**Hand-over after visit: spraying contractor, rice and maize**

The customer sprays other farmers' fields with its own machines and its own mechanics. It wants an agricultural spraying multirotor drone for plots that a tractor can't enter. We plan on 300 a year.

**Work**
- Carries 16 litres (16 kg) of spray.
- Ten minutes in the air per load: out full, spray, back empty.
- Runs on 44.4 V packs, to suit their chargers. Average draw 3.8 kW, so that the field generator keeps up.
- Low crops: a strip at least 4 m wide from 1 m above the leaves, at 3 L/min or more at 3 bar.
- Tall, dense crops: the spray must start in the rotor wash, at 2 L/min or more. Whatever brushes the crop there must give, not break. Changing over by hand on the ground is fine.

**Size and handling**
- No more than 2.6 m across anything when ready to fly; they start from field tracks.
- Packed for the trailer: 1.25 m wide, 1.45 m long, 0.85 m high. No loose parts to lose.
- Two people lift it: 26 kg at most, empty, with battery.
- Filling straight from a can: 60 mm clear opening. Battery changed without tools.

**Abuse**
- Rain, dust, mud, farm chemicals, and a wash-down every evening.
- A hard landing on one corner with a full tank, at three times the full weight, must not bend the undercarriage.
- If one motor stops, it must come down upright.

**Repairs**
Broken blades, arms, motors and legs are the bulk of their workshop hours. Each should be changed separately, with hand tools.

**Design reasoning**

## What sixteen litres asks of the rotors

I budget 20.2 kg dry, so 36.2 kg at take-off. Ten minutes and the 2.6 m width set the rotors. Sized at that width, with 100 mm between tips:

| Rotors | Largest propeller | Disc area | Verdict |
|---|---|---|---|
| 4 | 1.02 m | 3.3 m² | most efficient, but falls if one stops |
| **6** | 0.80 m | 3.0 m² | can still lift with one out |
| 8 | 0.65 m | 2.6 m² | less area, two more arms to break |

I take six 28-inch (710 mm) propellers on a 1,628 mm motor circle. Neighbouring motors stand 814 mm apart, which leaves about 103 mm between tips.

- **Hover, full:** 36.2 × 9.81 / 6 = 59 N a rotor. Through 0.396 m² that takes 462 W ideal, or about 690 W at the shaft.
- **Torque:** 690 W / 304 rad/s (2,900 rpm) = 2.3 N m. The motor gives 2.5 rated and 5.5 peak, without a gear.
- **Average draw, tank half full:** 1.9 kW ideal; at 0.5 overall efficiency, 3.8 kW.
- **Battery:** 44.4 V × 16 Ah = 710 Wh. Nine tenths of it at 3.8 kW lasts 10 minutes.

The structure is sized for 140 N of thrust per motor.

## Arms that fold with a spray rod under them

The arms must fold to fit the trailer. Folding down loses: a spray rod reaches 465 mm below the arm, so it would swing inward past the centre, only 345 mm from the fold, and hit the tank and its supports. The arms therefore fold sideways by 110 degrees, each over its neighbour's place. The neighbour must give way first.

A 6 mm coiled spring pin is the hinge. In flight a union-nut sleeve, M50 × 2, draws two butting faces together. The moment there is 140 N × 0.469 m = 66 N m, or 1.4 kN across the 47 mm face. Four turns free the sleeve, and the cross bolt's head keeps it on the arm.

| Arm tubes | Mass, six arms | |
|---|---|---|
| **Aluminium, 1 mm wall** | 1.16 kg | sawn and drilled with workshop tools |
| Carbon, 1.5 mm wall | 1.02 kg | saves only 0.14 kg |

The inner tube is 40 mm. At the outer clamp it sees 140 × 0.674 = 94 N m, which over 1,165 mm³ gives 81 MPa. The outer tube is 35 mm and sees 63 MPa where it leaves the fold.

## Legs, and the tank between them

The tank sits on two crossbars between four splayed legs, under the centre body. The battery lies in a well in its top, held by two straps, and comes off without tools.

Three times full weight on one corner is 1,065 N. If it lands right under a leg, the leg bends at the crossbar, taken as a firm support, with 1,065 × sin 20.5° × 0.185 m = 69 N m; over 270 mm³ that is 256 MPa, and the thrust along the leg adds 17. 6061 yields near 275 MPa, so legs and skids are 7075, which yields near 500. On a skid's end the same load is too much: 1,065 N × 0.28 m over 375 mm³ is 795 MPa.

The filler neck dips into the tank to the 16 litre level, and the air trapped above it stops overfilling.

## Two ways to spray

Four nozzles under the motors give only 2.4 L/min, short of the 3 that low crops need. So there are two systems and a hand selector:

- **Booms:** six 110-degree tips give 3.5 L/min at 3 bar. The outer tips stand 1.0 m from the centre; from 1 m up, the fans span 2 × (1.0 + 1.43) = 4.9 m.
- **Drop rods:** four, under the side and front motors. Under the rear motors they would spray onto the booms, which are folded aft. A rubber joint in each rod, 92 mm long between the tubes, gives when it brushes the crop.

Nylon washers under 1.6 kN hold each boom by friction, so a snagged boom swings aft.

## Pieces, materials and processes at 300 a year

| Pieces | Material | Process | What it asks of the shape |
|---|---|---|---|
| Centre, hub, pump plates; battery tray | 6061 | laser-cut | flat |
| Tank bearers | 5052 | laser-cut, bent | one bend |
| Arm tubes, rungs, crossbars, booms, rods | 6061 | sawn tube | round cross holes only |
| Legs, skids | 7075 | sawn tube | same |
| Arm clamps, tees, blades | PA6-GF30 | injection-moulded | draft, even walls |
| Fold halves, sleeves | 6061 | turned; halves also milled | hard-anodised for wear |
| Motor pods | A380 | die-cast | 2° draft, split on the arm axis |
| Motor base, bell | 6061 | turned | round, drilled |
| Motor shaft | 303 stainless | turned, ground | one chucking |
| Boom brackets | 6061 | milled | open fork |
| Canopy, lower shell, tank guard | ASA | vacuum-formed | draft, holes cut after |
| Tank | HDPE | rotomoulded | blind bosses for inserts |
| Seals, pads, collars | foam, EPDM | cut from sheet or profile | constant section |

Bought: motor windings and magnets, bearings, controllers, arm fuses, phase plugs, battery, pump, valves, boom nozzles, spray tips, avionics and fasteners.

## Leads and hoses

Each arm's harness runs inside the tubes, with slack in the outer one for folding. Foam bungs keep out water that enters at an open fold. Six controllers at 48 A peak draw 288 A through one 300 A anti-spark plug. A single main fuse would drop the aircraft if it blew, so each arm has its own on the distribution board, 60 A against the 48 A peak: a shorted harness stops one motor and doesn't burn. The fuses are soldered in, so changing a blown one takes a soldering iron. Each controller sits in its pod, whose fins hang in the rotor wash. Above it 26 mm stay free, room for a plug on the motor's three leads. The winding takes 26 A at 2.5 N m and 58 A at 5.5; the plug carries 30 A, and 60 A at peak.

Liquid runs from the sump through a stop cock, flow meter and strainer to the pump, then to the selector. With the cock shut, the strainer can be cleaned while the tank is full.

## Building it and mending it

1. Lower plate with leg sockets, distribution board and shell; then inner arms and upper plate.
2. Leg frames into their sockets. Turn the aircraft over, lower the tank between the legs and bolt it.
3. Rear crossbar, pump set, front crossbar, booms.
4. Folds, outer arms, motors, pods and rods.
5. Avionics, canopy, propellers, battery.

For repairs, six screws free the canopy, and each arm's plug is reached through a window in the upper plate. A motor comes off on its pod top, after six screws and the phase plug; the spare comes on a pod top too, as that plug doesn't pass the 9 mm hole for the leads. Arm tubes are bonded to their fold halves, so spare tubes come with the half already bonded on, and a punch drives out the fold pin. A blade slides out from between its hub plates after one bolt. Legs are held by cross bolts and clamped tees.

## Check against the brief

| Target | Verdict |
|---|---|
| 16 litres | to be tested: fill level at the neck |
| 10 min, 3.8 kW | missed on the piece-by-piece estimate: 8.7 min and 4.4 kW at 23 kg dry; at 20.2 kg it lies right on the limit without the pump's 60 W, so not shown there either |
| 26 kg empty | met as drawn: 20.2 kg budget; a piece-by-piece estimate nears 23 kg, which leaves 3 kg for the changes below |
| 4 m strip | to be tested: 4.9 m by geometry, thin at the edges |
| 3 and 2 L/min | 3.5 and 2.4 by tip size; to be tested with the pump |
| Spray starts in the rotor wash | met in hover: the drop tips hang on the rotor axes, 0.55 m under the blades; at spraying speed to be tested |
| What brushes the crop gives | rods to be tested; open for the rigid parts that reach below the drop tips: skids (207 mm lower), legs, crossbars, folded booms, sump and flow meter. They meet the crop first, so they must give too, or the tips must reach below them in flight and still clear the ground on landing |
| 2.6 m ready to fly | met: 2.34 m over the propellers |
| Packed size | met: 1.12 × 1.30 × 0.77 m, nothing loose |
| 60 mm filler | met: 68 mm at the strainer's mouth |
| Battery without tools | met: two hook-and-loop straps and a plug, by hand |
| Corner landing | missed: on paper the legs hold a load right under them, but a skid bends when its end takes it; crossbars, tees and sockets to be tested |
| One motor out | to be tested |
| Rain, dust, mud, chemicals, wash-down | to be tested |
| Separate repairs, hand tools | met: blades and legs singly, a motor on its pod top, an arm tube with its fold half |

Weak spots, all of them still open:

- **Mass.** At 23 kg dry the draw is 4.4 kW and the flight 8.7 minutes. Full hover then takes the motor's whole 2.5 N m.
- **Motor failure.** With the opposite motor idled, four rotors lift an estimated 49 kgf. Those left turn one way on each side, so heading is given up. At 23 kg dry each gives about 3.7 N m, over its rating: the windings' heat and the control on the way down have to be worked out.
- **Fold.** Hand-tightening to 3 N m gives about 0.4 kN. It pulls on the axis, so at full thrust the faces rock on their edge below 66 / 0.0235 = 2.8 kN. Thread and lip carry the difference, and wear. The sleeve needs slots for a hook spanner and at least seven times that torque; the model has no slots yet.
- **Battery plug.** It is the only isolator, with 3 % in hand at peak, pump included. A plug of higher rating must replace it, or the controllers' peak current must come down.
- **Skid ends.** They reach 300 mm beyond the legs, so that the aircraft doesn't tip, and bend in the hardest corner landing.

To do next. The model that follows has none of this yet, and all of it must be done before release:

1. Folds: the slots for a hook spanner, and a catch that keeps each sleeve from turning back, as one shaken loose lets its arm fold in flight. Its place has to be worked out: the opened sleeve swings past the thread with under 3 mm to spare.
2. Draw: larger propellers on longer arms, within the 2.6 m, stronger motors and less weight, until the average is down to 3.8 kW. With 0.80 m propellers at 23 kg dry, full hover takes 2.5 × 0.80 / 0.71 = 2.8 N m, over the present motor's rating; packed size and the peak current through the arm fuses, phase plugs and battery plug have to be worked out again.
3. Skids: a thicker tube. At 23 kg dry, the nearer of two legs 130 mm apart then takes 3 × 39 × 9.81 × 430 / 130 = 3.8 kN, so legs, tees, crossbars and sockets must be sized again, which costs weight.
4. Parts that meet the crop, battery plug and motor failure: the changes and sums named above.

design.py (build123d, millimetres) builds the pieces and their assembly, and ends with product, the parts list, where each made piece names the folder of its shop programs. Its other words: bodies: what moves as one, the first standing still; joins: how the copies of a body hold; joints: a tree, each at 0 in the pose drawn; stops: copies that meet at the end of a range; couples: gears, screws, belts and cables; cables: drawn only; order: each copy with the way it comes from, and how far; show: about six seconds of the product at work; carries: the load of its use; yearly: how many are made in a year; spec: the ratings, loads, sizes and flows of such a product; drives: what moves each axis; tools: tool points with their payload; balances: it walks, flies, swims or balances. Part 1 of 4:

FILE: design.py
"""Agricultural spraying hexacopter: 16 litre tank, six folding arms, two spray booms and four drop nozzles."""
import functools
import math
from collections import defaultdict

from build123d import *


# ---- Layout
ARMS = 6
MOTOR_RADIUS = 814
ARM_HEIGHT = 672
ROD_ARMS = (0, 3, 4, 5)  # arms count anticlockwise from the right-hand one
GREEN_ARMS = (4, 5)
ROTOR_ANGLES = (40, 35, 0, -5, 0, 30)
M3_CLEAR, M4_CLEAR, M5_CLEAR = 3.4, 4.5, 5.5
TUBE_WALL = 1
SKID_WALL = 1.5
BOND_PLAY = 0.1
CRUSH_D, CRUSH_LENGTH = 6, 18.5  # a sleeve inside the tube, where a bolt clamps a plate to it

# ---- Centre body (z from the arm axes)
PLATE_T = 2
PLATE_GAP = 50
PLATE_ARM_FLAT, PLATE_MID_FLAT = 161, 156
CLAMP_STATIONS = (100, 140)
CLAMP_T, CLAMP_WIDTH, CLAMP_BOLT_PITCH, CLAMP_GAP, CLAMP_WALL = 10, 59, 49, 1, 2.4
CLAMP_WEB, CLAMP_KEY, CLAMP_KEY_DEPTH, CLAMP_KEY_PLAY = 3.8, 14, 5.5, 0.1
SPACER_RADIUS, SPACER_DEPTH, SPACER_WIDTH, SPACER_THREAD = 150, 16, 8, 10
SHELL_ARM_FLAT, SHELL_MID_FLAT, SHELL_WALL, SHELL_DRAFT = 166.2, 161.2, 1.7, 1.5
SHELL_RIM, SHELL_KNEE, SHELL_FLOOR, SHELL_RADIUS = PLATE_GAP / 2 + PLATE_T, -40, -60, 6
SHELL_ARM_HOLE, SHELL_LEG_HOLE, SHELL_LEG_X, SHELL_SCREW_Z = 42, 38, 120, -7
BOOT_WALL, BOOT_PROUD, BOOT_GRIP, BOOT_STRETCH, BOOT_SLOPE = 1.5, 2, 0.2, 0.65, 29
LEAD_WAY, LEAD_HOLE, GROMMET_HOLE = (0, -22), 52, 48
STATUS_LIGHT, STATUS_HOLE = (-28, -12), 12
BREATHER, BREATHER_HOLE = (-22, -49), 10
MAST_LEAD, MAST_LEAD_HOLE = (30, 12), 6
SEAL_T, SEAL_SQUEEZED, SEAL_OVERHANG, SEAL_STOP_D = 6, 4.2, 6, 8
CANOPY_WALL, CANOPY_SKIRT, CANOPY_LAP = 1.8, 5.5, 4
DOME_FLAT, DOME_LEAN, CROWN_HEIGHT, CROWN_LEAN, DOME_HEIGHT = 141, 55, 44, 80, 50
COLLAR_D, COLLAR_LENGTH = 50, 8
BOARD_FLAT, BOARD_T, BOARD_POST, BOARD_HOLES = 58, 2, 18, (96, 56)
BATTERY_PAD_PITCH, BATTERY_EYE, BATTERY_LEAD_D, PUMP_LEAD, AVIONICS_SOCKET = 20, 7.5, 10.5, (0, -35), (0, 54)
PUMP_LEAD_D, SENSOR_LEAD_D, HARNESS_D = 6, 3, 10
WINDOW_RADIUS, WINDOW_SIZE, CLAMP_WINDOW = 72, (34, 44), (26, 36)
HATCH_D, AVIONICS_D, AVIONICS_SCREW_RADIUS, AVIONICS_EAR, CLINCH_HOLE = 122, 110, 71, 14, 5.4
CONTROLLER, RECEIVER, RECEIVER_Y = (72, 48, 17), (50, 22, 13), -38
MAST_STATION, MAST_D, MAST_LENGTH, MAST_CLAMP_LENGTH, PUCK_D, PUCK_HEIGHT = 200, 10, 38, 32, 62, 17
MAST_SPIGOT_D, MAST_SPIGOT, MAST_PLAY, MAST_FLAT, SET_SCREW_Z, PUCK_HUB_D, PUCK_HUB = 5, 8, 0.05, 2, 4.5, 14, 8

# ---- Arms and folds (stations along the arm)
INNER_D, INNER_START, OUTER_D = 40, 90, 35
FOLD_STATION, FOLD_D, FOLD_RANGE = 345, 47, 110
FOLD_PIN_OFFSET, FOLD_PIN_D, FOLD_PIN_LENGTH, KNUCKLE_R, TONGUE, FOLD_STEP = 15, 6, 28, 5, 14, 7.5
FOLD_PILOT, FOLD_WINDOW_R, FOLD_CORNER, FOLD_PIN_GRIP = 18, 16, 5.5, 0.04
# The tubes are bonded in a jig that holds their cross holes in line; the cross bolts only pin them, with their lock nuts run up snug.
ROOT_LENGTH, ROOT_SOCKET_D, ROOT_SEAT, ROOT_BOLT = 52, 43.5, 18, 40
TIP_LENGTH, TIP_SOCKET_D, TIP_SEAT, TIP_SHOULDER, TIP_BOLT, TIP_FLOOR = 74, 38, 17, 16, 68, 11.3
ROOT_FLOOR = (FOLD_D / 2 - FOLD_PIN_OFFSET) * math.tan(math.radians(FOLD_RANGE / 2))  # its edge is the stop
LOCK_THREAD, LOCK_PITCH, LOCK_FROM, LOCK_TO = 50, 2, -15, -27
LOCK_ALLOWANCE = 0.2  # off the root's pitch diameter, so that the sleeve runs free once both are hard-anodised
SLEEVE_D, SLEEVE_FRONT, SLEEVE_BACK = 54, -25, 22
SLEEVE_MOUTH, SLEEVE_THREAD_END, SLEEVE_RELIEF, SLEEVE_BORE, SLEEVE_LIP_BORE = 2, -13, 4.15, 48, 38.4
LOCK_TRAVEL = TIP_BOLT - 3.5 - SLEEVE_BACK  # the cross bolt's head keeps the sleeve on
UNLOCKED = 360 * LOCK_TRAVEL / LOCK_PITCH
LOCK_RING_Z, LOCK_RING_CORD, LOCK_GROOVE_D, LOCK_GROOVE_WIDTH = 19, 1.5, 40.5, 2  # an O-ring in the sleeve's lip seals it, and its drag keeps the sleeve where it is put
BUNG_LENGTH, BUNG_OVERSIZE, INNER_BUNG = 15, 1, 150
HOSE_D, SUCTION_D, TIE_STATIONS, ROD_TIE_Z = 8, 12, (240, 510), -262

# ---- Motor pods and motors (z from the arm axes)
POD_R, POD_HEIGHT, POD_WALL, POD_GAP, POD_DRAFT = 45, 24, 1.6, 0.7, 2
POD_GASKET_T, POD_DOWEL_D, POD_DOWEL_LENGTH, DOWEL_FIT = 1, 4, 8, 0.03
POD_NECK, POD_TUBE_END, POD_NECK_R, POD_BAND_R = 150, 52, 19.1, 21.5
POD_BOLTS, POD_BOLT_Y, POD_BOSS_D, POD_BOSS_HEIGHT = (-141, -66), 23.5, 10, 11
POD_EAR_RADIUS, POD_EAR_ANGLE, POD_EAR_WEB, POD_LAND_D = 55, 45, 4.5, 9.5
POD_NOSE, POD_FIN_TOP, POD_FIN_PITCH, POD_ROD_BOSS = 53, 30, 11, 34
LENS_D, LENS_FLANGE_D, LENS_START, LENS_FLANGE, LENS_END = 28, 31, 47, 3, 63
LIGHT_BOARD_D, LIGHT_BOARD_T, LIGHT_LEAD = 24, 1.6, -6.5
ESC = (60, 44, 14)
MOTOR_D, BASE_FLANGE, BASE_PILOT_D, MOTOR_PCD, PHASE_RADIUS, PHASE_HOLE = 90, 2, 30, 46, 35, 9
BASE_PAD_D, BASE_PAD_TOP, TOWER_D, TOWER_TOP = 56, 31, 32, 60
STATOR_D, STATOR_Z, STATOR_STACK, STATOR_SLOTS, AIR_GAP = 81, 35, 20, 36, 0.5
SHAFT_D, BEARING_D, BEARING_WIDTH, SHAFT_HEAD_D = 12, 24, 6, 15
BEARING_PRESS, BEARING_SLIP, PRELOAD_GAP, PRELOAD_SPRING = 0.008, 0.015, 1, (23.5, 19, 0.3)
RING_BOTTOM, RING_TOP, BELL_SPIGOT_D, BELL_SPIGOT_Z = 29, 61, 86, 57.5
BELL_UNDER, BELL_TOP, BELL_VENT_D, BELL_VENT_PCD, BELL_VENTS = 62, 64.5, 14, 60, 8
HUB_Z, HUB_D, HUB_PCD, HUB_PLATE_T = 74, 32, 24, 3
BUSH_D, BUSH_BORE, BLADE_EYE, BLADE_BOSS_R, PIVOT_WASHER, WASHER_T, WAVE_T, WAVE_GAP = 8, 5.1, 8.2, 6.8, (16, 8.4), 1.6, 0.3, 1
BLADE_PIVOT, BLADE_ROOT_R, BLADE_ROOT_T, BLADE_WEB, BLADE_EDGE = 30, 12.5, 7, 3.4, 0.8
BLADE_Z = HUB_Z + HUB_PLATE_T + WAVE_GAP + WASHER_T + BLADE_ROOT_T / 2
HUB_GAP = WAVE_GAP + BLADE_ROOT_T + 2 * WASHER_T
BLADE_RANGE = 180 - math.degrees(math.asin((HUB_D / 2 + BLADE_ROOT_R) / BLADE_PIVOT))  # the root meets the spacer
# 28 x 13 inch propeller: station from the pivot, leading edge, chord, pitch angle, thickness, rise
BLADE_ROWS = ((8, 11, 22, 0, 4, 0), (22, 12, 24, 1, 4.2, 0), (40, 15, 36, 11, 4.3, 0), (65, 21, 57, 19, 4.3, 0), (95, 24, 68, 21, 4.2, 0.5), (140, 23, 65, 17, 4, 1.5),
              (195, 19, 55, 13, 3.4, 3), (250, 14, 43, 10.5, 2.7, 5), (298, 8, 30, 9, 2, 6.5), (325, 0, 15, 8.5, 1.5, 7.5))

# ---- Landing gear (stations along the leg from the skid's axis)
GEAR_D, TRACK, LEG_PITCH, LEG_SPLAY = 20, 680, 130, 20.5
SKID_LENGTH, PAD_D, PAD_LENGTH = 730, 34, 215
BOOM_RUNG, CROSSBAR, TANK_RUNG = 90, 185, 443
TEE_D, TEE_RUN, TEE_BRANCH, TEE_BOLT, TEE_BOSS, TEE_GAP, TEE_STOP, BRACE_STOP = 25, 20, 40, 28, 13.5, 0.6, 11, 15
SOCKET_HEAD_D, SOCKET_D, SOCKET_LENGTH, SOCKET_SEAT, SOCKET_BOLT, SOCKET_PCD = 36, 26, 58, 20, 48, 21
SIN, COS = math.sin(math.radians(LEG_SPLAY)), math.cos(math.radians(LEG_SPLAY))
LEG_TOP = (ARM_HEIGHT - PLATE_GAP / 2 - PLATE_T - PAD_D / 2) / COS
CROSSBAR_HALF = TRACK / 2 - CROSSBAR * SIN

# ---- Tank (z from its seat on the crossbars)
TANK_Z = PAD_D / 2 + CROSSBAR * COS + GEAR_D / 2
TANK_WALL, TANK_BELT, TANK_TOP, TANK_CHIN, TANK_RADIUS = 2.2, 185, 259, 110, 14
TANK_OUTLINE = ((0, -232), (118, -232), (175, -150), (142, 188), (85, 244), (0, 244))
TANK_LEAN_UP, TANK_LEAN_DOWN, TANK_CHIN_LEAN = (3, 12, 20, 12, 6), (3, 18, 29, 35, 40), 52
WELL, WELL_Y, WELL_FLOOR, WELL_RADIUS, NOTCH, NOTCH_LEAN = (184, 280), -32, 224, 7, 60, 22
SUMP, SUMP_DEPTH, PORT_Y, PORT_HOLE = 90, 52, 15, 20
FILLER_Y, FILLER_HOLE, FILLER_HEIGHT, CAP_THREAD, CAP_PITCH, CAP_D = 175, 80, 36, 90, 3, 102
FULL_LEVEL, GASKET_T, GASKET_SQUEEZED, CAP_CROWN, VENT_STEM_D, VENT_D, AIR_HOLE_D, AIR_HOLE_PCD, AIR_HOLES = 195, 3, 2, 7, 4, 18, 2.5, 11, 4
GUARD_WALL, GUARD_BACK, GUARD_BOTTOM, GUARD_TOP, GUARD_SCREW_X, GUARD_SCREW_Z = 1.5, -152, 114, 252, 80, (140, 215)
NUT_FLANGE, SPARE_NUTS = 1.5, (38, 52)
NUT_D, NUT_DEPTH, NUT_ROUND, BOSS_FILLET = 8, 10, 3, 2
BATTERY, TRAY_LENGTH, TRAY_SCREWS, STRAP_WIDTH, STRAP_T, STRAP_PITCH = (163, 224, 96), 256, (120, 240), 25, 1.2, 120
BATTERY_PAD = (140, 200, 2)
BEARER_SCREW_X, BEARER_SCREW_PITCH, BEARER_TONGUE, BEARER_BOLT_PITCH, BEARER_BEND_R, BEARER_SETTING = 113, 120, 48, 28, 3, 4
PUMP_X, PUMP_SCREWS, PUMP_PLATE, PUMP_BOLT_PITCH, PUMP_AXIS = -163, (66, 30), (84, 190), 66, 28
VALVE_Y, SELECTOR_X, SELECTOR_SCREW_PITCH, MANIFOLD_X, MANIFOLD_SCREW_PITCH, VALVE_AXIS = 98, -28, 16, 21, 28, 14

# ---- Booms and drop rods
BOOM_D, BOOM_RISE, BOOM_PIVOT, BOOM_LENGTH, BOOM_RANGE = 18, 6, 52, 752, 90
BRACKET_WIDTH, BRACKET_EYE_D, BRACKET_FORK, KNUCKLE_T, KNUCKLE_FLAT, KNUCKLE_COLLAR, KNUCKLE_END = 24, 28, 20, 10, 18, 22, 52
BOOM_WASHER, BRACKET_SLIT, BRACKET_SLIT_END = (15, 5.3, 1.2), 1.5, 18
DISC_SPRING, DISC_CONE, DISC_SQUEEZE = (15, 5.2, 0.7), 0.4, 0.3  # nested in pairs under head and nut, they keep 1.6 kN on the washers as these creep
NOZZLE_STATIONS, NOZZLE_CLAMP_LENGTH, NOZZLE_HOSE_Z = (40, 335, 630), 20, -27
LUG_WIDTH, NOZZLE_SCREW_Z, NOZZLE_EAR = 12, 3.5, (14, 3, 7.5)
RING_WALL, RING_LUG, RING_EAR, RING_SCREW, RING_SLIT, RING_NEAR_EAR, RING_FAR_EAR = 2.5, 10, 11.5, 6.5, 1.5, 4.5, 7.5
ROD_D, ROD_TUBE_LENGTH, ROD_MOUNT_HEIGHT, ROD_SPIGOT, ROD_FLEX = 20, 115, 13, 20, 92
ROD_FLANGE_D, ROD_FLANGE_T, ROD_PILOT_D, ROD_PILOT, ROD_SCREW_PITCH, ROD_SCREW_SEAT, ROD_THREAD = 34, 3, 8, 3, 27, 6, 7
DROP_BODY_D, DROP_BODY_LENGTH, DROP_PORT, DROP_THREAD, DROP_THREAD_LENGTH, DROP_CAP_D = 34, 56, 42, 20, 14, 56
DROP_PORT_FACE, DROP_SPOT_D, DROP_HOLLOW, TIP_GASKET, TIP_GASKET_SQUEEZED = 14.5, 16, 26, (15, 10, 2), 1.6


# ---------------------------------------------------------------- helpers
def at(origin=(0, 0, 0), z=(0, 0, 1), x=None):
    """The place whose Z, and X if given, point those ways."""
    return Location(Plane(origin, x_dir=x, z_dir=z))


def half_section(*points, plane=Plane.XZ):
    """What is revolved: (radius, height) corners."""
    with BuildSketch(plane) as sketch:
        Polygon(*points, align=None)
    return sketch.sketch


def ring_section(outside, inside, bottom, top, edge=0.0):
    """A ring's section, with its four edges broken."""
    with BuildSketch(Plane.XZ) as sketch:
        with Locations(((outside + inside) / 4, (bottom + top) / 2)):
            Rectangle((outside - inside) / 2, top - bottom)
        if edge:
            chamfer(sketch.vertices(), edge)
    return sketch.sketch


def polar(radius, count, start=0):
    return [(radius * math.cos(a := math.radians(start + 360 * k / count)), radius * math.sin(a)) for k in range(count)]


def corners(width, depth, centre=(0, 0)):
    return [(centre[0] + x * width / 2, centre[1] + y * depth / 2) for x in (1, -1) for y in (1, -1)]


def facet(point, heading, lean):
    """A face through the point that looks out along the heading, and up by the lean."""
    h, v = math.radians(heading), math.radians(lean)
    return Plane(point, z_dir=(math.cos(h) * math.cos(v), math.sin(h) * math.cos(v), math.sin(v)))


def facets_round(flat, z, lean, start):
    return [facet((*spot, z), start + 360 * k / ARMS, lean) for k, spot in enumerate(polar(flat, ARMS, start))]


def faceted(facets, inset, radius):
    """The body within the facets, each moved in by the inset, with its edges rounded."""
    with BuildPart() as body:
        Box(900, 900, 900)
        for face in facets:
            split(bisect_by=face.offset(-inset), keep=Keep.BOTTOM)
        fillet(body.edges(), radius - inset)
    return body.part


def twelve_sides(arm_flat, mid_flat):
    with BuildSketch() as sketch:
        RegularPolygon(mid_flat, ARMS, major_radius=False)
        RegularPolygon(arm_flat, ARMS, major_radius=False, rotation=30, mode=Mode.INTERSECT)
        fillet(sketch.vertices(), 8)
    return sketch.sketch


def edges_at(body, z, keep=lambda edge: True):
    return [e for e in body.edges() if abs(e.bounding_box().min.Z - z) < 0.01 and abs(e.bounding_box().max.Z - z) < 0.01 and keep(e)]


ON_BASE = (Align.CENTER, Align.CENTER, Align.MIN)
HANGING = (Align.CENTER, Align.CENTER, Align.MAX)


def across(z, angle=90):
    """A line square through the Z axis at that height."""
    return at((0, 0, z), z=(math.cos(math.radians(angle)), math.sin(math.radians(angle)), 0))


# ---------------------------------------------------------------- tubes
# cross holes whose near wall is opened for a crush sleeve
SLEEVED = {"Tank rung": [(s * BEARER_BOLT_PITCH / 2, 270) for s in (1, -1)], "Crossbar": [(PUMP_X + s * PUMP_BOLT_PITCH / 2, 90) for s in (1, -1)]}
# diameter, from, to, and the M4 cross holes (station, direction)
TUBES = {
    "Inner arm tube": (INNER_D, INNER_START, FOLD_STATION - ROOT_SEAT, ((CLAMP_STATIONS[0], 90), (FOLD_STATION - ROOT_BOLT, 90))),
    "Outer arm tube": (OUTER_D, FOLD_STATION + TIP_SEAT, MOTOR_RADIUS - POD_TUBE_END, ((FOLD_STATION + TIP_BOLT, 90),)),
    "Leg": (GEAR_D, TEE_STOP, LEG_TOP - SOCKET_SEAT, ((TEE_BOLT, 90), (BOOM_RUNG, 90), (CROSSBAR, 0), (TANK_RUNG, 90), (LEG_TOP - SOCKET_BOLT, 0))),
    "Skid": (GEAR_D, -SKID_LENGTH / 2, SKID_LENGTH / 2, ((-LEG_PITCH / 2, 90), (LEG_PITCH / 2, 90))),
    "Boom rung": (GEAR_D, TEE_STOP - LEG_PITCH / 2, LEG_PITCH / 2 - TEE_STOP, ((TEE_BOLT - LEG_PITCH / 2, 90), (LEG_PITCH / 2 - TEE_BOLT, 90), (0, LEG_SPLAY - BOOM_RISE))),
    "Tank rung": (GEAR_D, TEE_STOP - LEG_PITCH / 2, LEG_PITCH / 2 - TEE_STOP, ((TEE_BOLT - LEG_PITCH / 2, 90), (LEG_PITCH / 2 - TEE_BOLT, 90), *SLEEVED["Tank rung"])),
    "Crossbar": (GEAR_D, BRACE_STOP - CROSSBAR_HALF, CROSSBAR_HALF - BRACE_STOP, ((TEE_BOLT - CROSSBAR_HALF, 0), (CROSSBAR_HALF - TEE_BOLT, 0), *SLEEVED["Crossbar"])),
    "Boom tube": (BOOM_D, KNUCKLE_COLLAR, KNUCKLE_COLLAR + BOOM_LENGTH, ()),
    "Rod tube": (ROD_D, 0, ROD_TUBE_LENGTH, ()),
}
WALLS = {**dict.fromkeys(TUBES, TUBE_WALL), "Skid": SKID_WALL}
# holes in one wall for a dowel (station, direction)
DOWELLED = {"Outer arm tube": [(MOTOR_RADIUS + POD_BOLTS[0], 90)]}
# rubber and foam profiles: outside, inside, length
SLEEVES = {"Skid pad": (PAD_D, GEAR_D, PAD_LENGTH), "Arm collar": (COLLAR_D, INNER_D, COLLAR_LENGTH), "Rod coupler": (ROD_D - 2 * TUBE_WALL, 8, ROD_FLEX + 2 * ROD_SPIGOT),
           "Inner bung": (INNER_D - 2 * TUBE_WALL + BUNG_OVERSIZE, HARNESS_D, BUNG_LENGTH), "Outer bung": (OUTER_D - 2 * TUBE_WALL + BUNG_OVERSIZE, HARNESS_D, BUNG_LENGTH)}


def tube(name):
    diameter, start, end, holes = TUBES[name]
    with BuildPart() as piece:
        revolve(ring_section(diameter, diameter - 2 * WALLS[name], start, end), Axis.Z)
        for station, angle in holes:
            with Locations(across(station, angle)):
                Hole(M4_CLEAR / 2)
        for seats, bore in ((SLEEVED, CRUSH_D + 0.1), (DOWELLED, POD_DOWEL_D + DOWEL_FIT)):
            for station, angle in seats.get(name, ()):
                with Locations(across(station, angle) * Pos(0, 0, diameter / 2)):
                    Hole(bore / 2, diameter / 2)
    return piece.part


def ring(outside, inside, length, edge=0.0):
    with BuildPart() as piece:
        revolve(ring_section(outside, inside, 0, length, edge), Axis.Z)
    return piece.part


def make_inner_arm_tube():
    return tube("Inner arm tube")


def make_outer_arm_tube():
    return tube("Outer arm tube")


def make_leg():
    return tube("Leg")


def make_skid():
    return tube("Skid")


def make_boom_rung():
    return tube("Boom rung")


def make_tank_rung():
    return tube("Tank rung")


def make_crossbar():
    return tube("Crossbar")


def make_boom_tube():
    return tube("Boom tube")


def make_rod_tube():
    return tube("Rod tube")


def make_crush_sleeve():
    return ring(CRUSH_D, 4.2, CRUSH_LENGTH)


def make_skid_pad():
    return ring(*SLEEVES["Skid pad"])


def make_arm_collar():
    return ring(*SLEEVES["Arm collar"])


def make_inner_bung():
    """Closed-cell foam round the harness: water that gets in at an open fold reaches neither the centre body nor the pod."""
    return ring(*SLEEVES["Inner bung"])


def make_outer_bung():
    return ring(*SLEEVES["Outer bung"])


def make_rod_coupler():
    """The rod gives here when it brushes the crop."""
    return ring(*SLEEVES["Rod coupler"])


# ---------------------------------------------------------------- centre body
CLAMP_BOLTS = [*((x, s * CLAMP_BOLT_PITCH / 2) for x in CLAMP_STATIONS for s in (1, -1)), (CLAMP_STATIONS[0], 0)]
CLAMP_MIDDLE, CLAMP_SPAN = sum(CLAMP_STATIONS) / 2, CLAMP_STATIONS[1] - CLAMP_STATIONS[0]
SPACER_SPOTS = polar(SPACER_RADIUS, ARMS, 30)
AVIONICS_SCREWS = [polar(AVIONICS_SCREW_RADIUS, 1, heading)[0] for heading in (30, 150, 210, 330)]
SOCKET_X = TRACK / 2 - LEG_TOP * SIN
SOCKET_SCREWS = [(side * (SOCKET_X + x), end * LEG_PITCH / 2 + y) for side in (1, -1) for end in (1, -1) for x, y in polar(SOCKET_PCD / 2, 3, 60)]


def make_lower_plate():
    with BuildPart() as plate:
        with BuildSketch():
            add(twelve_sides(PLATE_ARM_FLAT, PLATE_MID_FLAT))
            with PolarLocations(0, ARMS), Locations(*CLAMP_BOLTS):
                Circle(CLINCH_HOLE / 2, mode=Mode.SUBTRACT)  # M4 self-clinching nuts
            with Locations(*SPACER_SPOTS, *SOCKET_SCREWS):
                Circle(M4_CLEAR / 2, mode=Mode.SUBTRACT)
            with Locations(*corners(*BOARD_HOLES)):
                Circle(M3_CLEAR / 2, mode=Mode.SUBTRACT)
            with Locations(LEAD_WAY):
                Circle(LEAD_HOLE / 2, mode=Mode.SUBTRACT)
            with PolarLocations(WINDOW_RADIUS, ARMS):
                RectangleRounded(WINDOW_SIZE[0] - 8, WINDOW_SIZE[1] - 8, 8, mode=Mode.SUBTRACT)
            with PolarLocations(CLAMP_MIDDLE, ARMS):
                RectangleRounded(*CLAMP_WINDOW, 8, mode=Mode.SUBTRACT)
        extrude(amount=PLATE_T)
    return plate.part


def make_upper_plate():
    with BuildPart() as plate:
        with BuildSketch():
            add(twelve_sides(PLATE_ARM_FLAT, PLATE_MID_FLAT))
            with PolarLocations(0, ARMS), Locations(*CLAMP_BOLTS, SPACER_SPOTS[0]):
                Circle(M4_CLEAR / 2, mode=Mode.SUBTRACT)
            with PolarLocations(WINDOW_RADIUS, ARMS):  # a finger reaches each arm's plug
                RectangleRounded(*WINDOW_SIZE, 8, mode=Mode.SUBTRACT)
            with PolarLocations(CLAMP_MIDDLE, ARMS):
                RectangleRounded(*CLAMP_WINDOW, 8, mode=Mode.SUBTRACT)
            with PolarLocations(CLAMP_MIDDLE - 4, ARMS, 30):
                Circle(17, mode=Mode.SUBTRACT)
            Circle(HATCH_D / 2, mode=Mode.SUBTRACT)  # over the fuses; the board lifts out through it, turned by 30 degrees
            with Locations(*AVIONICS_SCREWS):
                Circle(CLINCH_HOLE / 2, mode=Mode.SUBTRACT)
        extrude(amount=PLATE_T)
    return plate.part


def make_avionics_plate():
    """It carries the flight controller over the hatch, and comes off with four screws."""
    with BuildPart() as plate:
        with BuildSketch() as outline:
            Circle(AVIONICS_D / 2)
            for heading in (30, 150):
                SlotCenterToCenter(2 * AVIONICS_SCREW_RADIUS, AVIONICS_EAR, rotation=heading)
            fillet(outline.vertices().filter_by(lambda v: abs(math.hypot(v.X, v.Y) - AVIONICS_D / 2) < 0.01 and abs(v.Y) > 1), 4)
            with Locations(*AVIONICS_SCREWS):
                Circle(M4_CLEAR / 2, mode=Mode.SUBTRACT)
        extrude(amount=PLATE_T)
    return plate.part


def clamp_seat(grow=0.0):
    with BuildPart() as seat:
        Cylinder(INNER_D / 2 + grow, 2 * CLAMP_SPAN, rotation=(0, 90, 0))
    return seat.part


def clamp_notch():
    """It takes the key of the other half."""
    with BuildPart() as notch:
        with BuildSketch(Plane.XY.offset(CLAMP_GAP / 2)):
            with Locations((0, -CLAMP_BOLT_PITCH / 2)):
                Rectangle(CLAMP_KEY + 2 * CLAMP_KEY_PLAY, 2 * CLAMP_WEB)
        extrude(amount=CLAMP_KEY_DEPTH, taper=3)
    return notch.part


def make_arm_clamp():
    """Two saddles over the tube, which runs along X. The plates' bolts draw two halves together, and their keyed webs pass the arm's bending from plate to plate."""
    saddles, height = [(s * CLAMP_SPAN / 2, 0) for s in (1, -1)], (PLATE_GAP - CLAMP_GAP) / 2
    with BuildPart() as pockets:
        with BuildSketch(Plane.XY.offset(PLATE_GAP / 2)):
            with Locations(*saddles), GridLocations(0, CLAMP_BOLT_PITCH / 2, 1, 2):
                RectangleRounded(CLAMP_T - 2 * CLAMP_WALL, CLAMP_BOLT_PITCH / 2 - M4_CLEAR - 2 * CLAMP_WALL, 1)
        extrude(amount=-PLATE_GAP / 2, taper=1)
        add(clamp_seat(CLAMP_WALL), mode=Mode.SUBTRACT)
    with BuildPart() as clamp:
        with BuildSketch(Plane.XY.offset(CLAMP_GAP / 2)):
            with Locations(*saddles):
                RectangleRounded(CLAMP_T + 0.4, CLAMP_WIDTH, 4)
        extrude(amount=height, taper=0.6)
        with BuildSketch(Plane.XY.offset(CLAMP_GAP / 2)):
            with GridLocations(0, CLAMP_BOLT_PITCH, 1, 2):
                Rectangle(CLAMP_SPAN, CLAMP_WEB)
        extrude(amount=height, taper=1.5)
        with BuildSketch(Plane.XY.offset(CLAMP_GAP / 2)):
            with Locations((0, CLAMP_BOLT_PITCH / 2)):
                Rectangle(CLAMP_KEY, CLAMP_WEB)
        extrude(amount=-CLAMP_KEY_DEPTH, taper=3)
        for room in (clamp_seat(), clamp_notch(), pockets.part):
            add(room, mode=Mode.SUBTRACT)
        with BuildSketch():
            with Locations(*((x - CLAMP_MIDDLE, y) for x, y in CLAMP_BOLTS)):
                Circle(2.1)
        extrude(amount=PLATE_GAP / 2, taper=-0.6, mode=Mode.SUBTRACT)
    return clamp.part


def make_plate_spacer():
    with BuildPart() as spacer:
        Box(SPACER_DEPTH, SPACER_WIDTH, PLATE_GAP)
        with Locations(at((0, 0, PLATE_GAP / 2)), at((0, 0, -PLATE_GAP / 2), z=(0, 0, -1))):
            Hole(2, SPACER_THREAD)
        with Locations(across(SHELL_SCREW_Z, 0)):
            Hole(2)
    return spacer.part


def shell_body(inset):
    sides = [face for flat, start in ((SHELL_ARM_FLAT, 0), (SHELL_MID_FLAT, 30)) for face in (
        *facets_round(flat, SHELL_RIM, -SHELL_DRAFT, start),
        *facets_round(flat - (SHELL_RIM - SHELL_KNEE) * math.tan(math.radians(SHELL_DRAFT)), SHELL_KNEE, -45, start))]
    return faceted([*sides, facet((0, 0, SHELL_FLOOR), 0, -90), facet((0, 0, SHELL_RIM + 30), 0, 90)], inset, SHELL_RADIUS)


def shell_wall(heading, sideways, z, flat=SHELL_MID_FLAT):
    """A place on the lower shell's side, square to it."""
    spot = Rot(0, 0, heading) * Pos(flat - (SHELL_RIM - z) * math.tan(math.radians(SHELL_DRAFT)), sideways, z)
    return Location(facet(spot.position, heading, -SHELL_DRAFT))


BREATHER_SEAT = Location(facet(shell_wall(270, BREATHER[0], SHELL_KNEE).position + (0, SHELL_KNEE - BREATHER[1], BREATHER[1] - SHELL_KNEE), 270, -45))
SHELL_HOLES = [*((shell_wall(60 * k, 0, 0, SHELL_ARM_FLAT), SHELL_ARM_HOLE) for k in range(ARMS)), *((shell_wall(30 + 60 * k, 0, SHELL_SCREW_Z), M4_CLEAR) for k in range(ARMS)),
               (shell_wall(270, *STATUS_LIGHT), STATUS_HOLE), (shell_wall(150, *MAST_LEAD), MAST_LEAD_HOLE), (BREATHER_SEAT, BREATHER_HOLE)]
FLOOR_HOLES = [*((spot, SHELL_LEG_HOLE) for spot in corners(2 * SHELL_LEG_X, LEG_PITCH)), (LEAD_WAY, GROMMET_HOLE)]


def make_lower_shell():
    with BuildPart() as shell:
        add(shell_body(0))
        add(shell_body(SHELL_WALL), mode=Mode.SUBTRACT)
        split(bisect_by=Plane.XY.offset(SHELL_RIM), keep=Keep.BOTTOM)
        for place, diameter in SHELL_HOLES:
            with Locations(place):
                Hole(diameter / 2, 6)
        for spot, diameter in FLOOR_HOLES:
            with Locations((*spot, SHELL_FLOOR)):
                Hole(diameter / 2, SHELL_KNEE - SHELL_FLOOR + 5)
    return shell.part


BOOT_RIM = facet((-SHELL_LEG_HOLE / 2, 0, SHELL_WALL + 1), 180, 90 - BOOT_SLOPE)


def boot_room():
    with BuildPart() as room:
        with Locations((0, 0, BOOT_WALL - BOOT_PROUD)):
            Cylinder(SHELL_LEG_HOLE / 2 - BOOT_WALL, SHELL_LEG_HOLE, align=ON_BASE)
    return room.part


def make_leg_boot():
    """A cup in the shell's leg hole, with z = 0 on the shell's floor; its bottom grips the leg socket, and its rim rises with the shell's chamfer."""
    r = SHELL_LEG_HOLE / 2
    leg = at((SOCKET_X - SHELL_LEG_X - (SHELL_FLOOR + SHELL_RIM) * SIN / COS, 0, 0), z=(-SIN, 0, COS))
    with BuildPart() as boot:
        with Locations((0, 0, -BOOT_PROUD)):
            Cylinder(r + BOOT_GRIP, SHELL_LEG_HOLE, align=ON_BASE)
        add(boot_room(), mode=Mode.SUBTRACT)
        split(bisect_by=BOOT_RIM, keep=Keep.BOTTOM)
        with Locations(leg):
            Hole(SOCKET_D / 2 - BOOT_STRETCH)
    return boot.part


def canopy_body(inset):
    """A six-sided dome on a brim, whose top is z = 0."""
    skirt = [*facets_round(SHELL_ARM_FLAT + CANOPY_LAP, 0, 4, 0), *facets_round(SHELL_MID_FLAT + CANOPY_LAP, 0, 4, 30)]
    crown_flat = DOME_FLAT - CROWN_HEIGHT * math.tan(math.radians(DOME_LEAN))
    slopes = [*facets_round(DOME_FLAT, 0, DOME_LEAN, 30), *facets_round(crown_flat, CROWN_HEIGHT, CROWN_LEAN, 30)]
    with BuildPart() as dome:
        add(faceted([*slopes, facet((0, 0, DOME_HEIGHT), 0, 90), facet((0, 0, -40), 0, -90)], inset, 20))
        split(bisect_by=Plane.XY.offset(-inset), keep=Keep.TOP)
    with BuildPart() as body:
        add(faceted([*skirt, facet((0, 0, 0), 0, 90), facet((0, 0, -25), 0, -90)], inset, 3.5))
        add(dome.part)
    return body.part


def make_canopy():
    with BuildPart() as canopy:
        add(canopy_body(0))
        add(canopy_body(CANOPY_WALL), mode=Mode.SUBTRACT)
        split(bisect_by=Plane.XY.offset(-CANOPY_WALL - CANOPY_SKIRT), keep=Keep.TOP)
        with Locations(*SPACER_SPOTS):
            Hole(M4_CLEAR / 2, 5)
    return canopy.part


def make_canopy_seal():
    """The canopy's brim presses it on the upper plate and on the lower shell's rim."""
    with BuildSketch() as dome_foot:
        RegularPolygon(DOME_FLAT, ARMS, major_radius=False)
        fillet(dome_foot.vertices(), 15)
    with BuildPart() as seal:
        with BuildSketch():
            add(twelve_sides(PLATE_ARM_FLAT + SEAL_OVERHANG, PLATE_MID_FLAT + SEAL_OVERHANG))
            add(dome_foot.sketch, mode=Mode.SUBTRACT)
            with Locations(*SPACER_SPOTS):
                Circle(SEAL_STOP_D / 2, mode=Mode.SUBTRACT)
        extrude(amount=SEAL_T)
    return seal.part


def make_canopy_stop():
    """It lies in the seal round each screw, which clamps the canopy down on it."""
    return ring(SEAL_STOP_D, 4.2, SEAL_SQUEEZED)


def make_distribution_board():
    with BuildPart() as board:
        with BuildSketch():
            RegularPolygon(BOARD_FLAT, ARMS, major_radius=False, rotation=30)
            with Locations(*corners(*BOARD_HOLES)):
                Circle(1.6, mode=Mode.SUBTRACT)
            for spot, pitch, diameter in ((LEAD_WAY, BATTERY_PAD_PITCH, BATTERY_EYE), (PUMP_LEAD, 4.8, 1.45)):  # eyes for the leads
                with Locations(spot), GridLocations(pitch, 0, 2, 1):
                    Circle(diameter / 2, mode=Mode.SUBTRACT)
        extrude(amount=BOARD_T)
    return board.part


def ring_clamp(bore, length, slit=True):
    """A slit ring on Z: its lug points to -Y, and an M4 screw draws its ears shut."""
    r = bore / 2
    with BuildPart() as clamp:
        with BuildSketch() as outline:
            Circle(r + RING_WALL)
            Rectangle(LUG_WIDTH, r + RING_LUG, align=(Align.CENTER, Align.MAX))
            with Locations((-RING_NEAR_EAR, 0)):
                Rectangle(RING_NEAR_EAR + RING_FAR_EAR, r + RING_EAR, align=Align.MIN)
            fillet(outline.vertices().filter_by(lambda v: abs(v.Y) > 1), 1)
            Circle(r, mode=Mode.SUBTRACT)
            if slit:
                Rectangle(RING_SLIT, bore + RING_EAR, align=(Align.CENTER, Align.MIN), mode=Mode.SUBTRACT)
        extrude(amount=length / 2, both=True)
        with Locations(at((-RING_NEAR_EAR, r + RING_SCREW, 0), z=(-1, 0, 0))):
            Hole(M4_CLEAR / 2, RING_NEAR_EAR)
            Hole(2)
    return clamp.part


def lug_side(bore, height):
    """A place on the side of a ring clamp's lug, so far from its end."""
    return at((-LUG_WIDTH / 2, height - bore / 2 - RING_LUG, 0), z=(-1, 0, 0))


MAST_SEAT = at((0, -INNER_D / 2 - RING_LUG, 0), z=(0, -1, 0))


def make_mast_clamp():
    with BuildPart() as clamp:
        add(ring_clamp(INNER_D, MAST_CLAMP_LENGTH))
        with Locations(MAST_SEAT):
            Hole(MAST_SPIGOT_D / 2, RING_LUG + 2)
        with Locations(lug_side(INNER_D, SET_SCREW_Z)):
            Hole(1.5, LUG_WIDTH / 2)
    return clamp.part


def make_nozzle_clamp():
    """The nozzle's ear is screwed to the side of the lug, which sets its fan along the boom."""
    with BuildPart() as clamp:
        add(ring_clamp(BOOM_D, NOZZLE_CLAMP_LENGTH))
        with Locations(lug_side(BOOM_D, NOZZLE_SCREW_Z)):
            Hole(1.5)
    return clamp.part


def mast_blank():
    r, spigot, foot, top = MAST_D / 2, (MAST_SPIGOT_D - MAST_PLAY) / 2, -MAST_SPIGOT, MAST_LENGTH + MAST_SPIGOT
    return half_section((0, foot), (spigot - 0.4, foot), (spigot, foot + 0.4), (spigot, 0), (r, 0), (r, MAST_LENGTH), (spigot, MAST_LENGTH), (spigot, top - 0.4), (spigot - 0.4, top), (0, top))


def make_mast():
    """Set screws on the flats of its two spigots keep the compass facing forward."""
    with BuildPart() as mast:
        revolve(mast_blank(), Axis.Z)
        with Locations((MAST_FLAT, 0, -SET_SCREW_Z), (MAST_FLAT, 0, MAST_LENGTH + SET_SCREW_Z)):
            Box(MAST_D, MAST_D, 4, align=(Align.MIN, Align.CENTER, Align.CENTER), mode=Mode.SUBTRACT)
    return mast.part


# ---------------------------------------------------------------- arm folds (Z along the arm, the pin along Y)
def fold_window():
    """The leads' way through the fold."""
    with BuildSketch() as window:
        Circle(FOLD_WINDOW_R)
        with Locations((FOLD_PIN_OFFSET - KNUCKLE_R - 0.5, 0)):
            Rectangle(FOLD_D, FOLD_D, align=(Align.MIN, Align.CENTER), mode=Mode.SUBTRACT)
        fillet(window.vertices().group_by(Axis.X)[-1], FOLD_CORNER)
    return window.sketch


def fold_knuckle(floor, width, gusset=0.0):
    """A lug round the pin, from the floor of the step up."""
    with BuildPart() as lug:
        with BuildSketch() as plan:
            with Locations((FOLD_STEP, 0)):
                Rectangle(FOLD_D, width, align=(Align.MIN, Align.CENTER))
                Rectangle(1, 2 * FOLD_D, align=(Align.MAX, Align.CENTER))
            if gusset:
                fillet(plan.vertices().filter_by(lambda v: abs(v.X - FOLD_STEP) < 0.1 and abs(v.Y) < FOLD_D / 2), gusset)
            Circle(FOLD_D / 2, mode=Mode.INTERSECT)
        extrude(amount=FOLD_D, both=True)
        with BuildSketch(Plane.XZ):
            with Locations((FOLD_PIN_OFFSET, 0)):
                Circle(KNUCKLE_R)
            with Locations((FOLD_PIN_OFFSET + KNUCKLE_R, floor / 2)):
                Rectangle(FOLD_PIN_OFFSET + KNUCKLE_R - FOLD_STEP, abs(floor), align=(Align.MAX, Align.CENTER))
        extrude(amount=FOLD_D, both=True, mode=Mode.INTERSECT)
    return lug.part


def fold_root_blank(nose=0.0):
    bore, socket, thread, body = (INNER_D + BOND_PLAY) / 2, ROOT_SOCKET_D / 2, LOCK_THREAD / 2, FOLD_D / 2
    return half_section((FOLD_PILOT / 2, nose), (FOLD_PILOT / 2, -ROOT_SEAT), (bore, -ROOT_SEAT), (bore, 0.5 - ROOT_LENGTH), (bore + 0.5, -ROOT_LENGTH), (socket - 0.5, -ROOT_LENGTH), (socket, 0.5 - ROOT_LENGTH),
                        (socket, LOCK_TO - thread + socket), (thread, LOCK_TO), (thread, LOCK_FROM), (body, LOCK_FROM + thread - body), (body, nose))


def make_fold_root():
    """Bonded on the inner tube: the fork, and the M50 x 2 thread of the lock sleeve."""
    with BuildPart() as root:
        revolve(fold_root_blank(), Axis.Z)
        with Locations((FOLD_STEP, 0, -ROOT_FLOOR)):
            Box(FOLD_D, FOLD_D, FOLD_D, align=(Align.MIN, Align.CENTER, Align.MIN), mode=Mode.SUBTRACT)
        add(fold_knuckle(-ROOT_FLOOR, FOLD_PIN_LENGTH, gusset=5))
        with Locations((0, 0, -ROOT_FLOOR)):
            Box(FOLD_D, TONGUE + 0.2, FOLD_D, align=(Align.MIN, Align.CENTER, Align.MIN), mode=Mode.SUBTRACT)
        extrude(fold_window(), amount=FOLD_D, both=True, mode=Mode.SUBTRACT)
        with Locations(Pos(FOLD_PIN_OFFSET, 0, 0) * across(0)):
            Hole(FOLD_PIN_D / 2)
        with Locations(across(-ROOT_BOLT)):
            Hole(M4_CLEAR / 2)
    return root.part


def fold_tip_blank(nose=0.0):
    bore, socket, body = (OUTER_D + BOND_PLAY) / 2, TIP_SOCKET_D / 2, FOLD_D / 2
    return half_section((FOLD_PILOT / 2, -nose), (body, -nose), (body, TIP_SHOULDER), (socket, TIP_SHOULDER), (socket, TIP_LENGTH - 2), (socket - 0.6, TIP_LENGTH),
                        (bore + 0.4, TIP_LENGTH), (bore, TIP_LENGTH - 0.4), (bore, TIP_SEAT), (FOLD_PILOT / 2, TIP_SEAT))


def make_fold_tip():
    """Bonded on the outer tube: the tongue, and the shoulder that the lock sleeve pulls on."""
    with BuildPart() as tip:
        revolve(fold_tip_blank(), Axis.Z)
        with Locations((FOLD_STEP, 0, TIP_FLOOR)):
            Box(FOLD_D, FOLD_D, FOLD_D, align=(Align.MIN, Align.CENTER, Align.MAX), mode=Mode.SUBTRACT)
        add(fold_knuckle(TIP_FLOOR, TONGUE))
        extrude(fold_window(), amount=FOLD_D, both=True, mode=Mode.SUBTRACT)
        with Locations(Pos(FOLD_PIN_OFFSET, 0, 0) * across(0)):
            Hole(FOLD_PIN_D / 2)
        with Locations(across(TIP_BOLT)):
            Hole(M4_CLEAR / 2)
    return tip.part


def lock_sleeve_section(thread=LOCK_THREAD / 2):
    """The mouth tapers in to the thread, and leads the sleeve over a joint that isn't quite shut."""
    r, bore, lip, groove, relief = SLEEVE_D / 2, SLEEVE_BORE / 2, SLEEVE_LIP_BORE / 2, LOCK_GROOVE_D / 2, LOCK_THREAD / 2 + 0.2
    low, high, mouth = LOCK_RING_Z - LOCK_GROOVE_WIDTH / 2, LOCK_RING_Z + LOCK_GROOVE_WIDTH / 2, LOCK_THREAD / 2 + 1
    return half_section((mouth, SLEEVE_FRONT), (r - 0.4, SLEEVE_FRONT), (r, SLEEVE_FRONT + 0.4), (r, SLEEVE_BACK - 4), (r - 3, SLEEVE_BACK), (lip, SLEEVE_BACK), (lip, high), (groove, high), (groove, low), (lip, low),
                        (lip, TIP_SHOULDER + 0.5), (lip + 0.5, TIP_SHOULDER), (bore, TIP_SHOULDER), (bore, SLEEVE_THREAD_END + SLEEVE_RELIEF), (relief, SLEEVE_THREAD_END + SLEEVE_RELIEF), (relief, SLEEVE_THREAD_END),
                        (thread, SLEEVE_THREAD_END), (thread, SLEEVE_FRONT + SLEEVE_MOUTH * (mouth - thread)))


def make_lock_sleeve():
    """A knurled union nut: it screws on the root, and its lip draws the tip's butting face home, so that the pin carries nothing in flight."""
    with BuildPart() as sleeve:
        revolve(lock_sleeve_section(), Axis.Z)
    return sleeve.part


# ---------------------------------------------------------------- motor pods (X along the arm; each half lies above z = 0)
POD_EARS = [polar(POD_EAR_RADIUS, 1, s * POD_EAR_ANGLE)[0] for s in (1, -1)]
POD_SCREWS = [*((x, s * POD_BOLT_Y) for x in POD_BOLTS for s in (1, -1)), *POD_EARS]
MOTOR_SCREWS = polar(MOTOR_PCD / 2, 4, 45)
ROD_SCREWS = polar(ROD_SCREW_PITCH / 2, 2)
POD_NOSE_R = LENS_FLANGE_D / 2 + 0.2 + POD_WALL


def pod_room():
    """The tube's seat, the controller's chamber and the groove for the lens."""
    seat, lens, flange = OUTER_D / 2, LENS_D / 2 + 0.1, LENS_FLANGE_D / 2 + 0.1
    with BuildPart() as room:
        with BuildSketch():
            Circle(POD_R - POD_WALL)
        extrude(amount=POD_HEIGHT - POD_WALL, taper=POD_DRAFT)
        fillet(room.edges().group_by(Axis.Z)[-1], 1.5)
        revolve(half_section((-POD_NECK - 40, 0), (-POD_NECK - 40, seat), (-POD_TUBE_END, seat), (0.3 - POD_TUBE_END, seat - 2), (-30, seat - 2), (30, lens), (LENS_START - 0.4, lens), (LENS_START - 0.1, flange),
                             (LENS_START + LENS_FLANGE + 0.1, flange), (LENS_START + LENS_FLANGE + 0.4, lens), (POD_NOSE + 40, lens), (POD_NOSE + 40, 0), plane=Plane.XY), Axis.X, 180)
    return room.part


def pod_ear():
    """A screw's boss on a web, along X from the chamber's wall."""
    with BuildSketch() as ear:
        with Locations((POD_EAR_RADIUS, 0)):
            Circle(POD_BOSS_D / 2)
            Rectangle(POD_EAR_RADIUS - POD_R + 2 * POD_WALL, POD_EAR_WEB, align=(Align.MAX, Align.CENTER))
        fillet(ear.vertices().filter_by(lambda v: POD_R < v.X < POD_EAR_RADIUS), 1.5)
    return ear.sketch


def pod_half():
    """Four screws clamp the neck on the tube; two more draw the ears together on their lands, so that both halves carry the motor as one box."""
    bands = [point for x in POD_BOLTS for point in ((x - 7, POD_NECK_R), (x - 6, POD_BAND_R), (x + 6, POD_BAND_R), (x + 7, POD_NECK_R))]
    with BuildPart() as pod:
        with BuildSketch():
            Circle(POD_R)
        extrude(amount=POD_HEIGHT, taper=POD_DRAFT)
        fillet(pod.edges().group_by(Axis.Z)[-1], 3)
        revolve(half_section((-POD_NECK, 0), (-POD_NECK, OUTER_D / 2 - 1), (0.4 - POD_NECK, POD_NECK_R), *bands, (-30, POD_NECK_R), (30, POD_NOSE_R), (POD_NOSE - 0.1, POD_NOSE_R), (POD_NOSE, LENS_D / 2 - 1), (POD_NOSE, 0),
                             plane=Plane.XY), Axis.X, 180)
        with BuildSketch():
            with Locations(*((x, 0) for x in POD_BOLTS)):
                SlotCenterToCenter(2 * POD_BOLT_Y, POD_BOSS_D, rotation=90)
            for side in (1, -1):
                add(pod_ear(), rotation=side * POD_EAR_ANGLE)
        extrude(amount=POD_BOSS_HEIGHT, taper=POD_DRAFT)
        add(pod_room(), mode=Mode.SUBTRACT)
        split(bisect_by=Plane.XY.offset(POD_GAP / 2), keep=Keep.TOP)
        with BuildSketch(Plane.XY.offset(POD_GAP / 2)):
            with Locations(*POD_EARS):
                Circle(POD_LAND_D / 2)
        extrude(amount=-POD_GAP / 2, taper=POD_DRAFT)
    return pod.part


def make_pod_top():
    with BuildPart() as top:
        add(pod_half())
        with Locations(*POD_SCREWS):
            Hole(2)
        with Locations(*MOTOR_SCREWS):
            Hole(M4_CLEAR / 2)
        Hole(BASE_PILOT_D / 2)
        with Locations((-PHASE_RADIUS, 0)):
            Hole(PHASE_HOLE / 2)
        with Locations((POD_BOLTS[0], 0)):  # a dowel into the tube sets the motor upright
            Hole((POD_DOWEL_D - DOWEL_FIT) / 2)
    return top.part


def make_pod_gasket():
    """One along each side of the seam, over two of the screws."""
    neck, nose = (Align.MAX, Align.CENTER), (Align.MIN, Align.CENTER)
    with BuildPart() as gasket:
        with BuildSketch():
            Circle(POD_R)
            Rectangle(POD_NECK, 2 * POD_NECK_R, align=neck)
            Rectangle(POD_NOSE, 2 * POD_NOSE_R, align=nose)
            with Locations(*((x, 0) for x in POD_BOLTS)):
                SlotCenterToCenter(2 * POD_BOLT_Y, POD_BOSS_D, rotation=90)
            Circle(POD_R - POD_WALL, mode=Mode.SUBTRACT)
            Rectangle(POD_NECK, OUTER_D, align=neck, mode=Mode.SUBTRACT)
            Rectangle(POD_NOSE, 2 * (POD_NOSE_R - POD_WALL), align=nose, mode=Mode.SUBTRACT)
            with Locations(*POD_SCREWS):
                Circle(M4_CLEAR / 2, mode=Mode.SUBTRACT)
            split(bisect_by=Plane.XZ, keep=Keep.BOTTOM)
        extrude(amount=POD_GASKET_T)
    return gasket.part


def pod_bottom_casting():
    with BuildPart() as casting:
        add(pod_half())
        with BuildSketch(Plane.XY.offset(POD_HEIGHT)):  # fins cool the controller
            for row in range(-3, 4):
                with Locations((0, row * POD_FIN_PITCH)):
                    SlotOverall(2 * math.sqrt((POD_R - 5) ** 2 - (row * POD_FIN_PITCH) ** 2), 2.2)
        extrude(amount=POD_FIN_TOP - POD_HEIGHT, taper=POD_DRAFT)
        with BuildSketch(Plane.XY.offset(POD_HEIGHT)):
            Circle(7.5)
            with Locations(*ROD_SCREWS):
                Circle(3.8)
        extrude(amount=POD_ROD_BOSS - POD_HEIGHT, taper=POD_DRAFT)
        with BuildSketch(Plane.XY.offset(POD_ROD_BOSS)):  # cored for the pilot's drill
            Circle(3)
        extrude(amount=POD_HEIGHT - POD_ROD_BOSS, taper=POD_DRAFT, mode=Mode.SUBTRACT)
    return casting.part


def make_pod_bottom():
    with BuildPart() as bottom:
        add(pod_bottom_casting())
        with Locations(*POD_SCREWS):
            Hole(M4_CLEAR / 2)
        r, floor = ROD_PILOT_D / 2, POD_ROD_BOSS - ROD_PILOT - 1  # blind holes for a drop rod's pilot and screws
        revolve(half_section((0, POD_ROD_BOSS), (r, POD_ROD_BOSS), (r, floor), (0, floor - 0.6 * r)), Axis.Z, mode=Mode.SUBTRACT)
        with Locations(*((*spot, POD_ROD_BOSS) for spot in ROD_SCREWS)):
            Hole(1.5, ROD_THREAD)
    return bottom.part

def make_lens():
    r, seat = LENS_D / 2, LIGHT_BOARD_D / 2 + 0.1
    with BuildPart() as lens:
        with BuildSketch(Plane.XZ) as section:
            Polygon((seat, LENS_START), (LENS_FLANGE_D / 2, LENS_START), (LENS_FLANGE_D / 2, LENS_START + LENS_FLANGE), (r, LENS_START + LENS_FLANGE), (r, LENS_END), (0, LENS_END),
                    (0, LENS_END - 3), (seat - 3.5, LENS_END - 3), (seat - 1, LENS_END - 6), (seat - 1, LENS_START + 2), (seat, LENS_START + 2), align=None)
            fillet(section.vertices().group_by(Axis.Y)[-1].sort_by(Axis.X)[-1], 7)
        revolve(axis=Axis.Z)
    return lens.part


def make_light_board():
    with BuildPart() as board:
        Cylinder(LIGHT_BOARD_D / 2, LIGHT_BOARD_T, align=ON_BASE)
    return board.part


# ---------------------------------------------------------------- motors and propellers
BEARING_Z = (POD_HEIGHT, TOWER_TOP - BEARING_WIDTH)
HUB_SCREWS = polar(HUB_PCD / 2, 4, 45)
BASE_VENTS = polar(PHASE_RADIUS, 6)


def make_motor_base():
    """The lower bearing is pressed in and takes the lift; the upper one slides in its seat, on a wave spring."""
    seat, slide, land, pilot, tower = (BEARING_D - BEARING_PRESS) / 2, (BEARING_D + BEARING_SLIP) / 2, BEARING_D / 2 - 1.2, BASE_PILOT_D / 2 - 0.05, TOWER_D / 2
    foot, flange, ledge = POD_HEIGHT - 2, POD_HEIGHT + BASE_FLANGE, BEARING_Z[1] - PRELOAD_GAP
    with BuildPart() as base:
        revolve(half_section((seat + 0.4, foot), (pilot - 0.4, foot), (pilot, foot + 0.4), (pilot, POD_HEIGHT), (MOTOR_D / 2 - 0.4, POD_HEIGHT), (MOTOR_D / 2, POD_HEIGHT + 0.4), (MOTOR_D / 2, flange), (BASE_PAD_D / 2, flange),
                             (BASE_PAD_D / 2, BASE_PAD_TOP), (tower + 2, BASE_PAD_TOP), (tower + 2, STATOR_Z), (tower, STATOR_Z), (tower, TOWER_TOP - 0.6), (tower - 0.6, TOWER_TOP), (slide + 0.4, TOWER_TOP), (slide, TOWER_TOP - 0.4),
                             (slide, ledge), (land, ledge), (land, BEARING_Z[0] + BEARING_WIDTH), (seat, BEARING_Z[0] + BEARING_WIDTH), (seat, foot + 0.4)), Axis.Z)
        with Locations(*MOTOR_SCREWS):
            Hole(2)
        with Locations(*BASE_VENTS):
            Hole(6)
    return base.part


def make_motor_bell():
    bore, hub, rim, spigot = SHAFT_D / 2, HUB_D / 2, MOTOR_D / 2, BELL_SPIGOT_D / 2
    with BuildPart() as bell:
        revolve(half_section((bore, BELL_UNDER), (spigot - 2, BELL_UNDER), (spigot - 2, BELL_SPIGOT_Z), (spigot - 0.4, BELL_SPIGOT_Z), (spigot, BELL_SPIGOT_Z + 0.4), (spigot, RING_TOP), (rim, RING_TOP), (rim, BELL_TOP - 1.5),
                             (rim - 1.5, BELL_TOP), (hub + 2, BELL_TOP), (hub, BELL_TOP + 2), (hub, HUB_Z), (bore + 0.5, HUB_Z), (bore, HUB_Z - 0.5)), Axis.Z)
        with Locations(*HUB_SCREWS):
            Hole(2)
        with PolarLocations(BELL_VENT_PCD / 2, BELL_VENTS):
            Hole(BELL_VENT_D / 2)
    return bell.part


SHAFT_FOOT, SHAFT_THREAD = POD_HEIGHT + 0.4, 13
JOURNAL_D, SHAFT_SEAT_D = SHAFT_D - 0.01, SHAFT_D + 0.03


def make_motor_shaft(grinding=0.0):
    """Ground, and pressed into the bell; its head takes the lift and centres the hub."""
    r, seat, head, top = JOURNAL_D / 2 + grinding, SHAFT_SEAT_D / 2 + grinding, SHAFT_HEAD_D / 2, HUB_Z + HUB_PLATE_T - 0.3
    with BuildPart() as shaft:
        revolve(half_section((0, SHAFT_FOOT), (r - 0.5, SHAFT_FOOT), (r, SHAFT_FOOT + 0.5), (r, TOWER_TOP + 0.5), (seat, TOWER_TOP + 1.5), (seat, HUB_Z), (head, HUB_Z), (head, top - 0.5), (head - 0.5, top), (0, top)), Axis.Z)
        with Locations(at((0, 0, SHAFT_FOOT), z=(0, 0, -1))):
            Hole(2.5, SHAFT_THREAD)
    return shaft.part


def make_bearing_spacer():
    return ring(SHAFT_HEAD_D, SHAFT_D + 0.2, BEARING_Z[1] - BEARING_Z[0] - BEARING_WIDTH)


def make_bell_spacer():
    return ring(SHAFT_HEAD_D, SHAFT_D + 0.2, BELL_UNDER - TOWER_TOP)


def make_hub_plate():
    with BuildPart() as plate:
        with BuildSketch() as outline:
            SlotCenterToCenter(2 * BLADE_PIVOT, 20)
            Circle(HUB_D / 2 + 2)
            fillet(outline.vertices().filter_by(lambda v: 1 < abs(v.X) < BLADE_PIVOT - 1 and abs(v.Y) > 1), 12)
            Circle(SHAFT_HEAD_D / 2 + 0.1, mode=Mode.SUBTRACT)
            with Locations(*HUB_SCREWS):
                Circle(M4_CLEAR / 2, mode=Mode.SUBTRACT)
            with PolarLocations(BLADE_PIVOT, 2):
                Circle(2.6, mode=Mode.SUBTRACT)
        extrude(amount=HUB_PLATE_T)
    return plate.part


def make_hub_spacer():
    with BuildPart() as spacer:
        revolve(ring_section(HUB_D, 16, 0, HUB_GAP, 0.4), Axis.Z)
        with Locations(*HUB_SCREWS):
            Hole(M4_CLEAR / 2)
    return spacer.part


def make_blade_bush():
    """The bolt clamps it between the hub plates; the blade swings on it, and a wave washer sets the friction."""
    return ring(BUSH_D, BUSH_BORE, HUB_GAP)


def blade_line(row, side):
    """Points from the leading to the trailing edge: on the upper face (1), the camber line (0) or the lower face (-1)."""
    station, lead, chord, pitch, thickness, rise = row
    tilt, camber, points = math.radians(pitch), 0.04 * chord * min(pitch / 7, 1), []
    for s, full in ((0, 0), (0.04, 0.45), (0.14, 0.83), (0.32, 1), (0.55, 0.86), (0.8, 0.48), (1, 0)):
        y, z = lead - s * chord, 4 * camber * s * (1 - s) + side * (BLADE_EDGE + (thickness - BLADE_EDGE) * full) / 2
        points.append((station, y * math.cos(tilt), rise + y * math.sin(tilt) + z))
    return points


def blade_section(row):
    upper, lower = blade_line(row, 1), blade_line(row, -1)
    steps = list(range(len(upper)))
    return Face(Wire([Edge.make_spline([Vector(p) for p in upper], parameters=steps), Edge.make_line(upper[-1], lower[-1]),
                      Edge.make_spline([Vector(p) for p in lower[::-1]], parameters=steps), Edge.make_line(lower[0], upper[0])]))
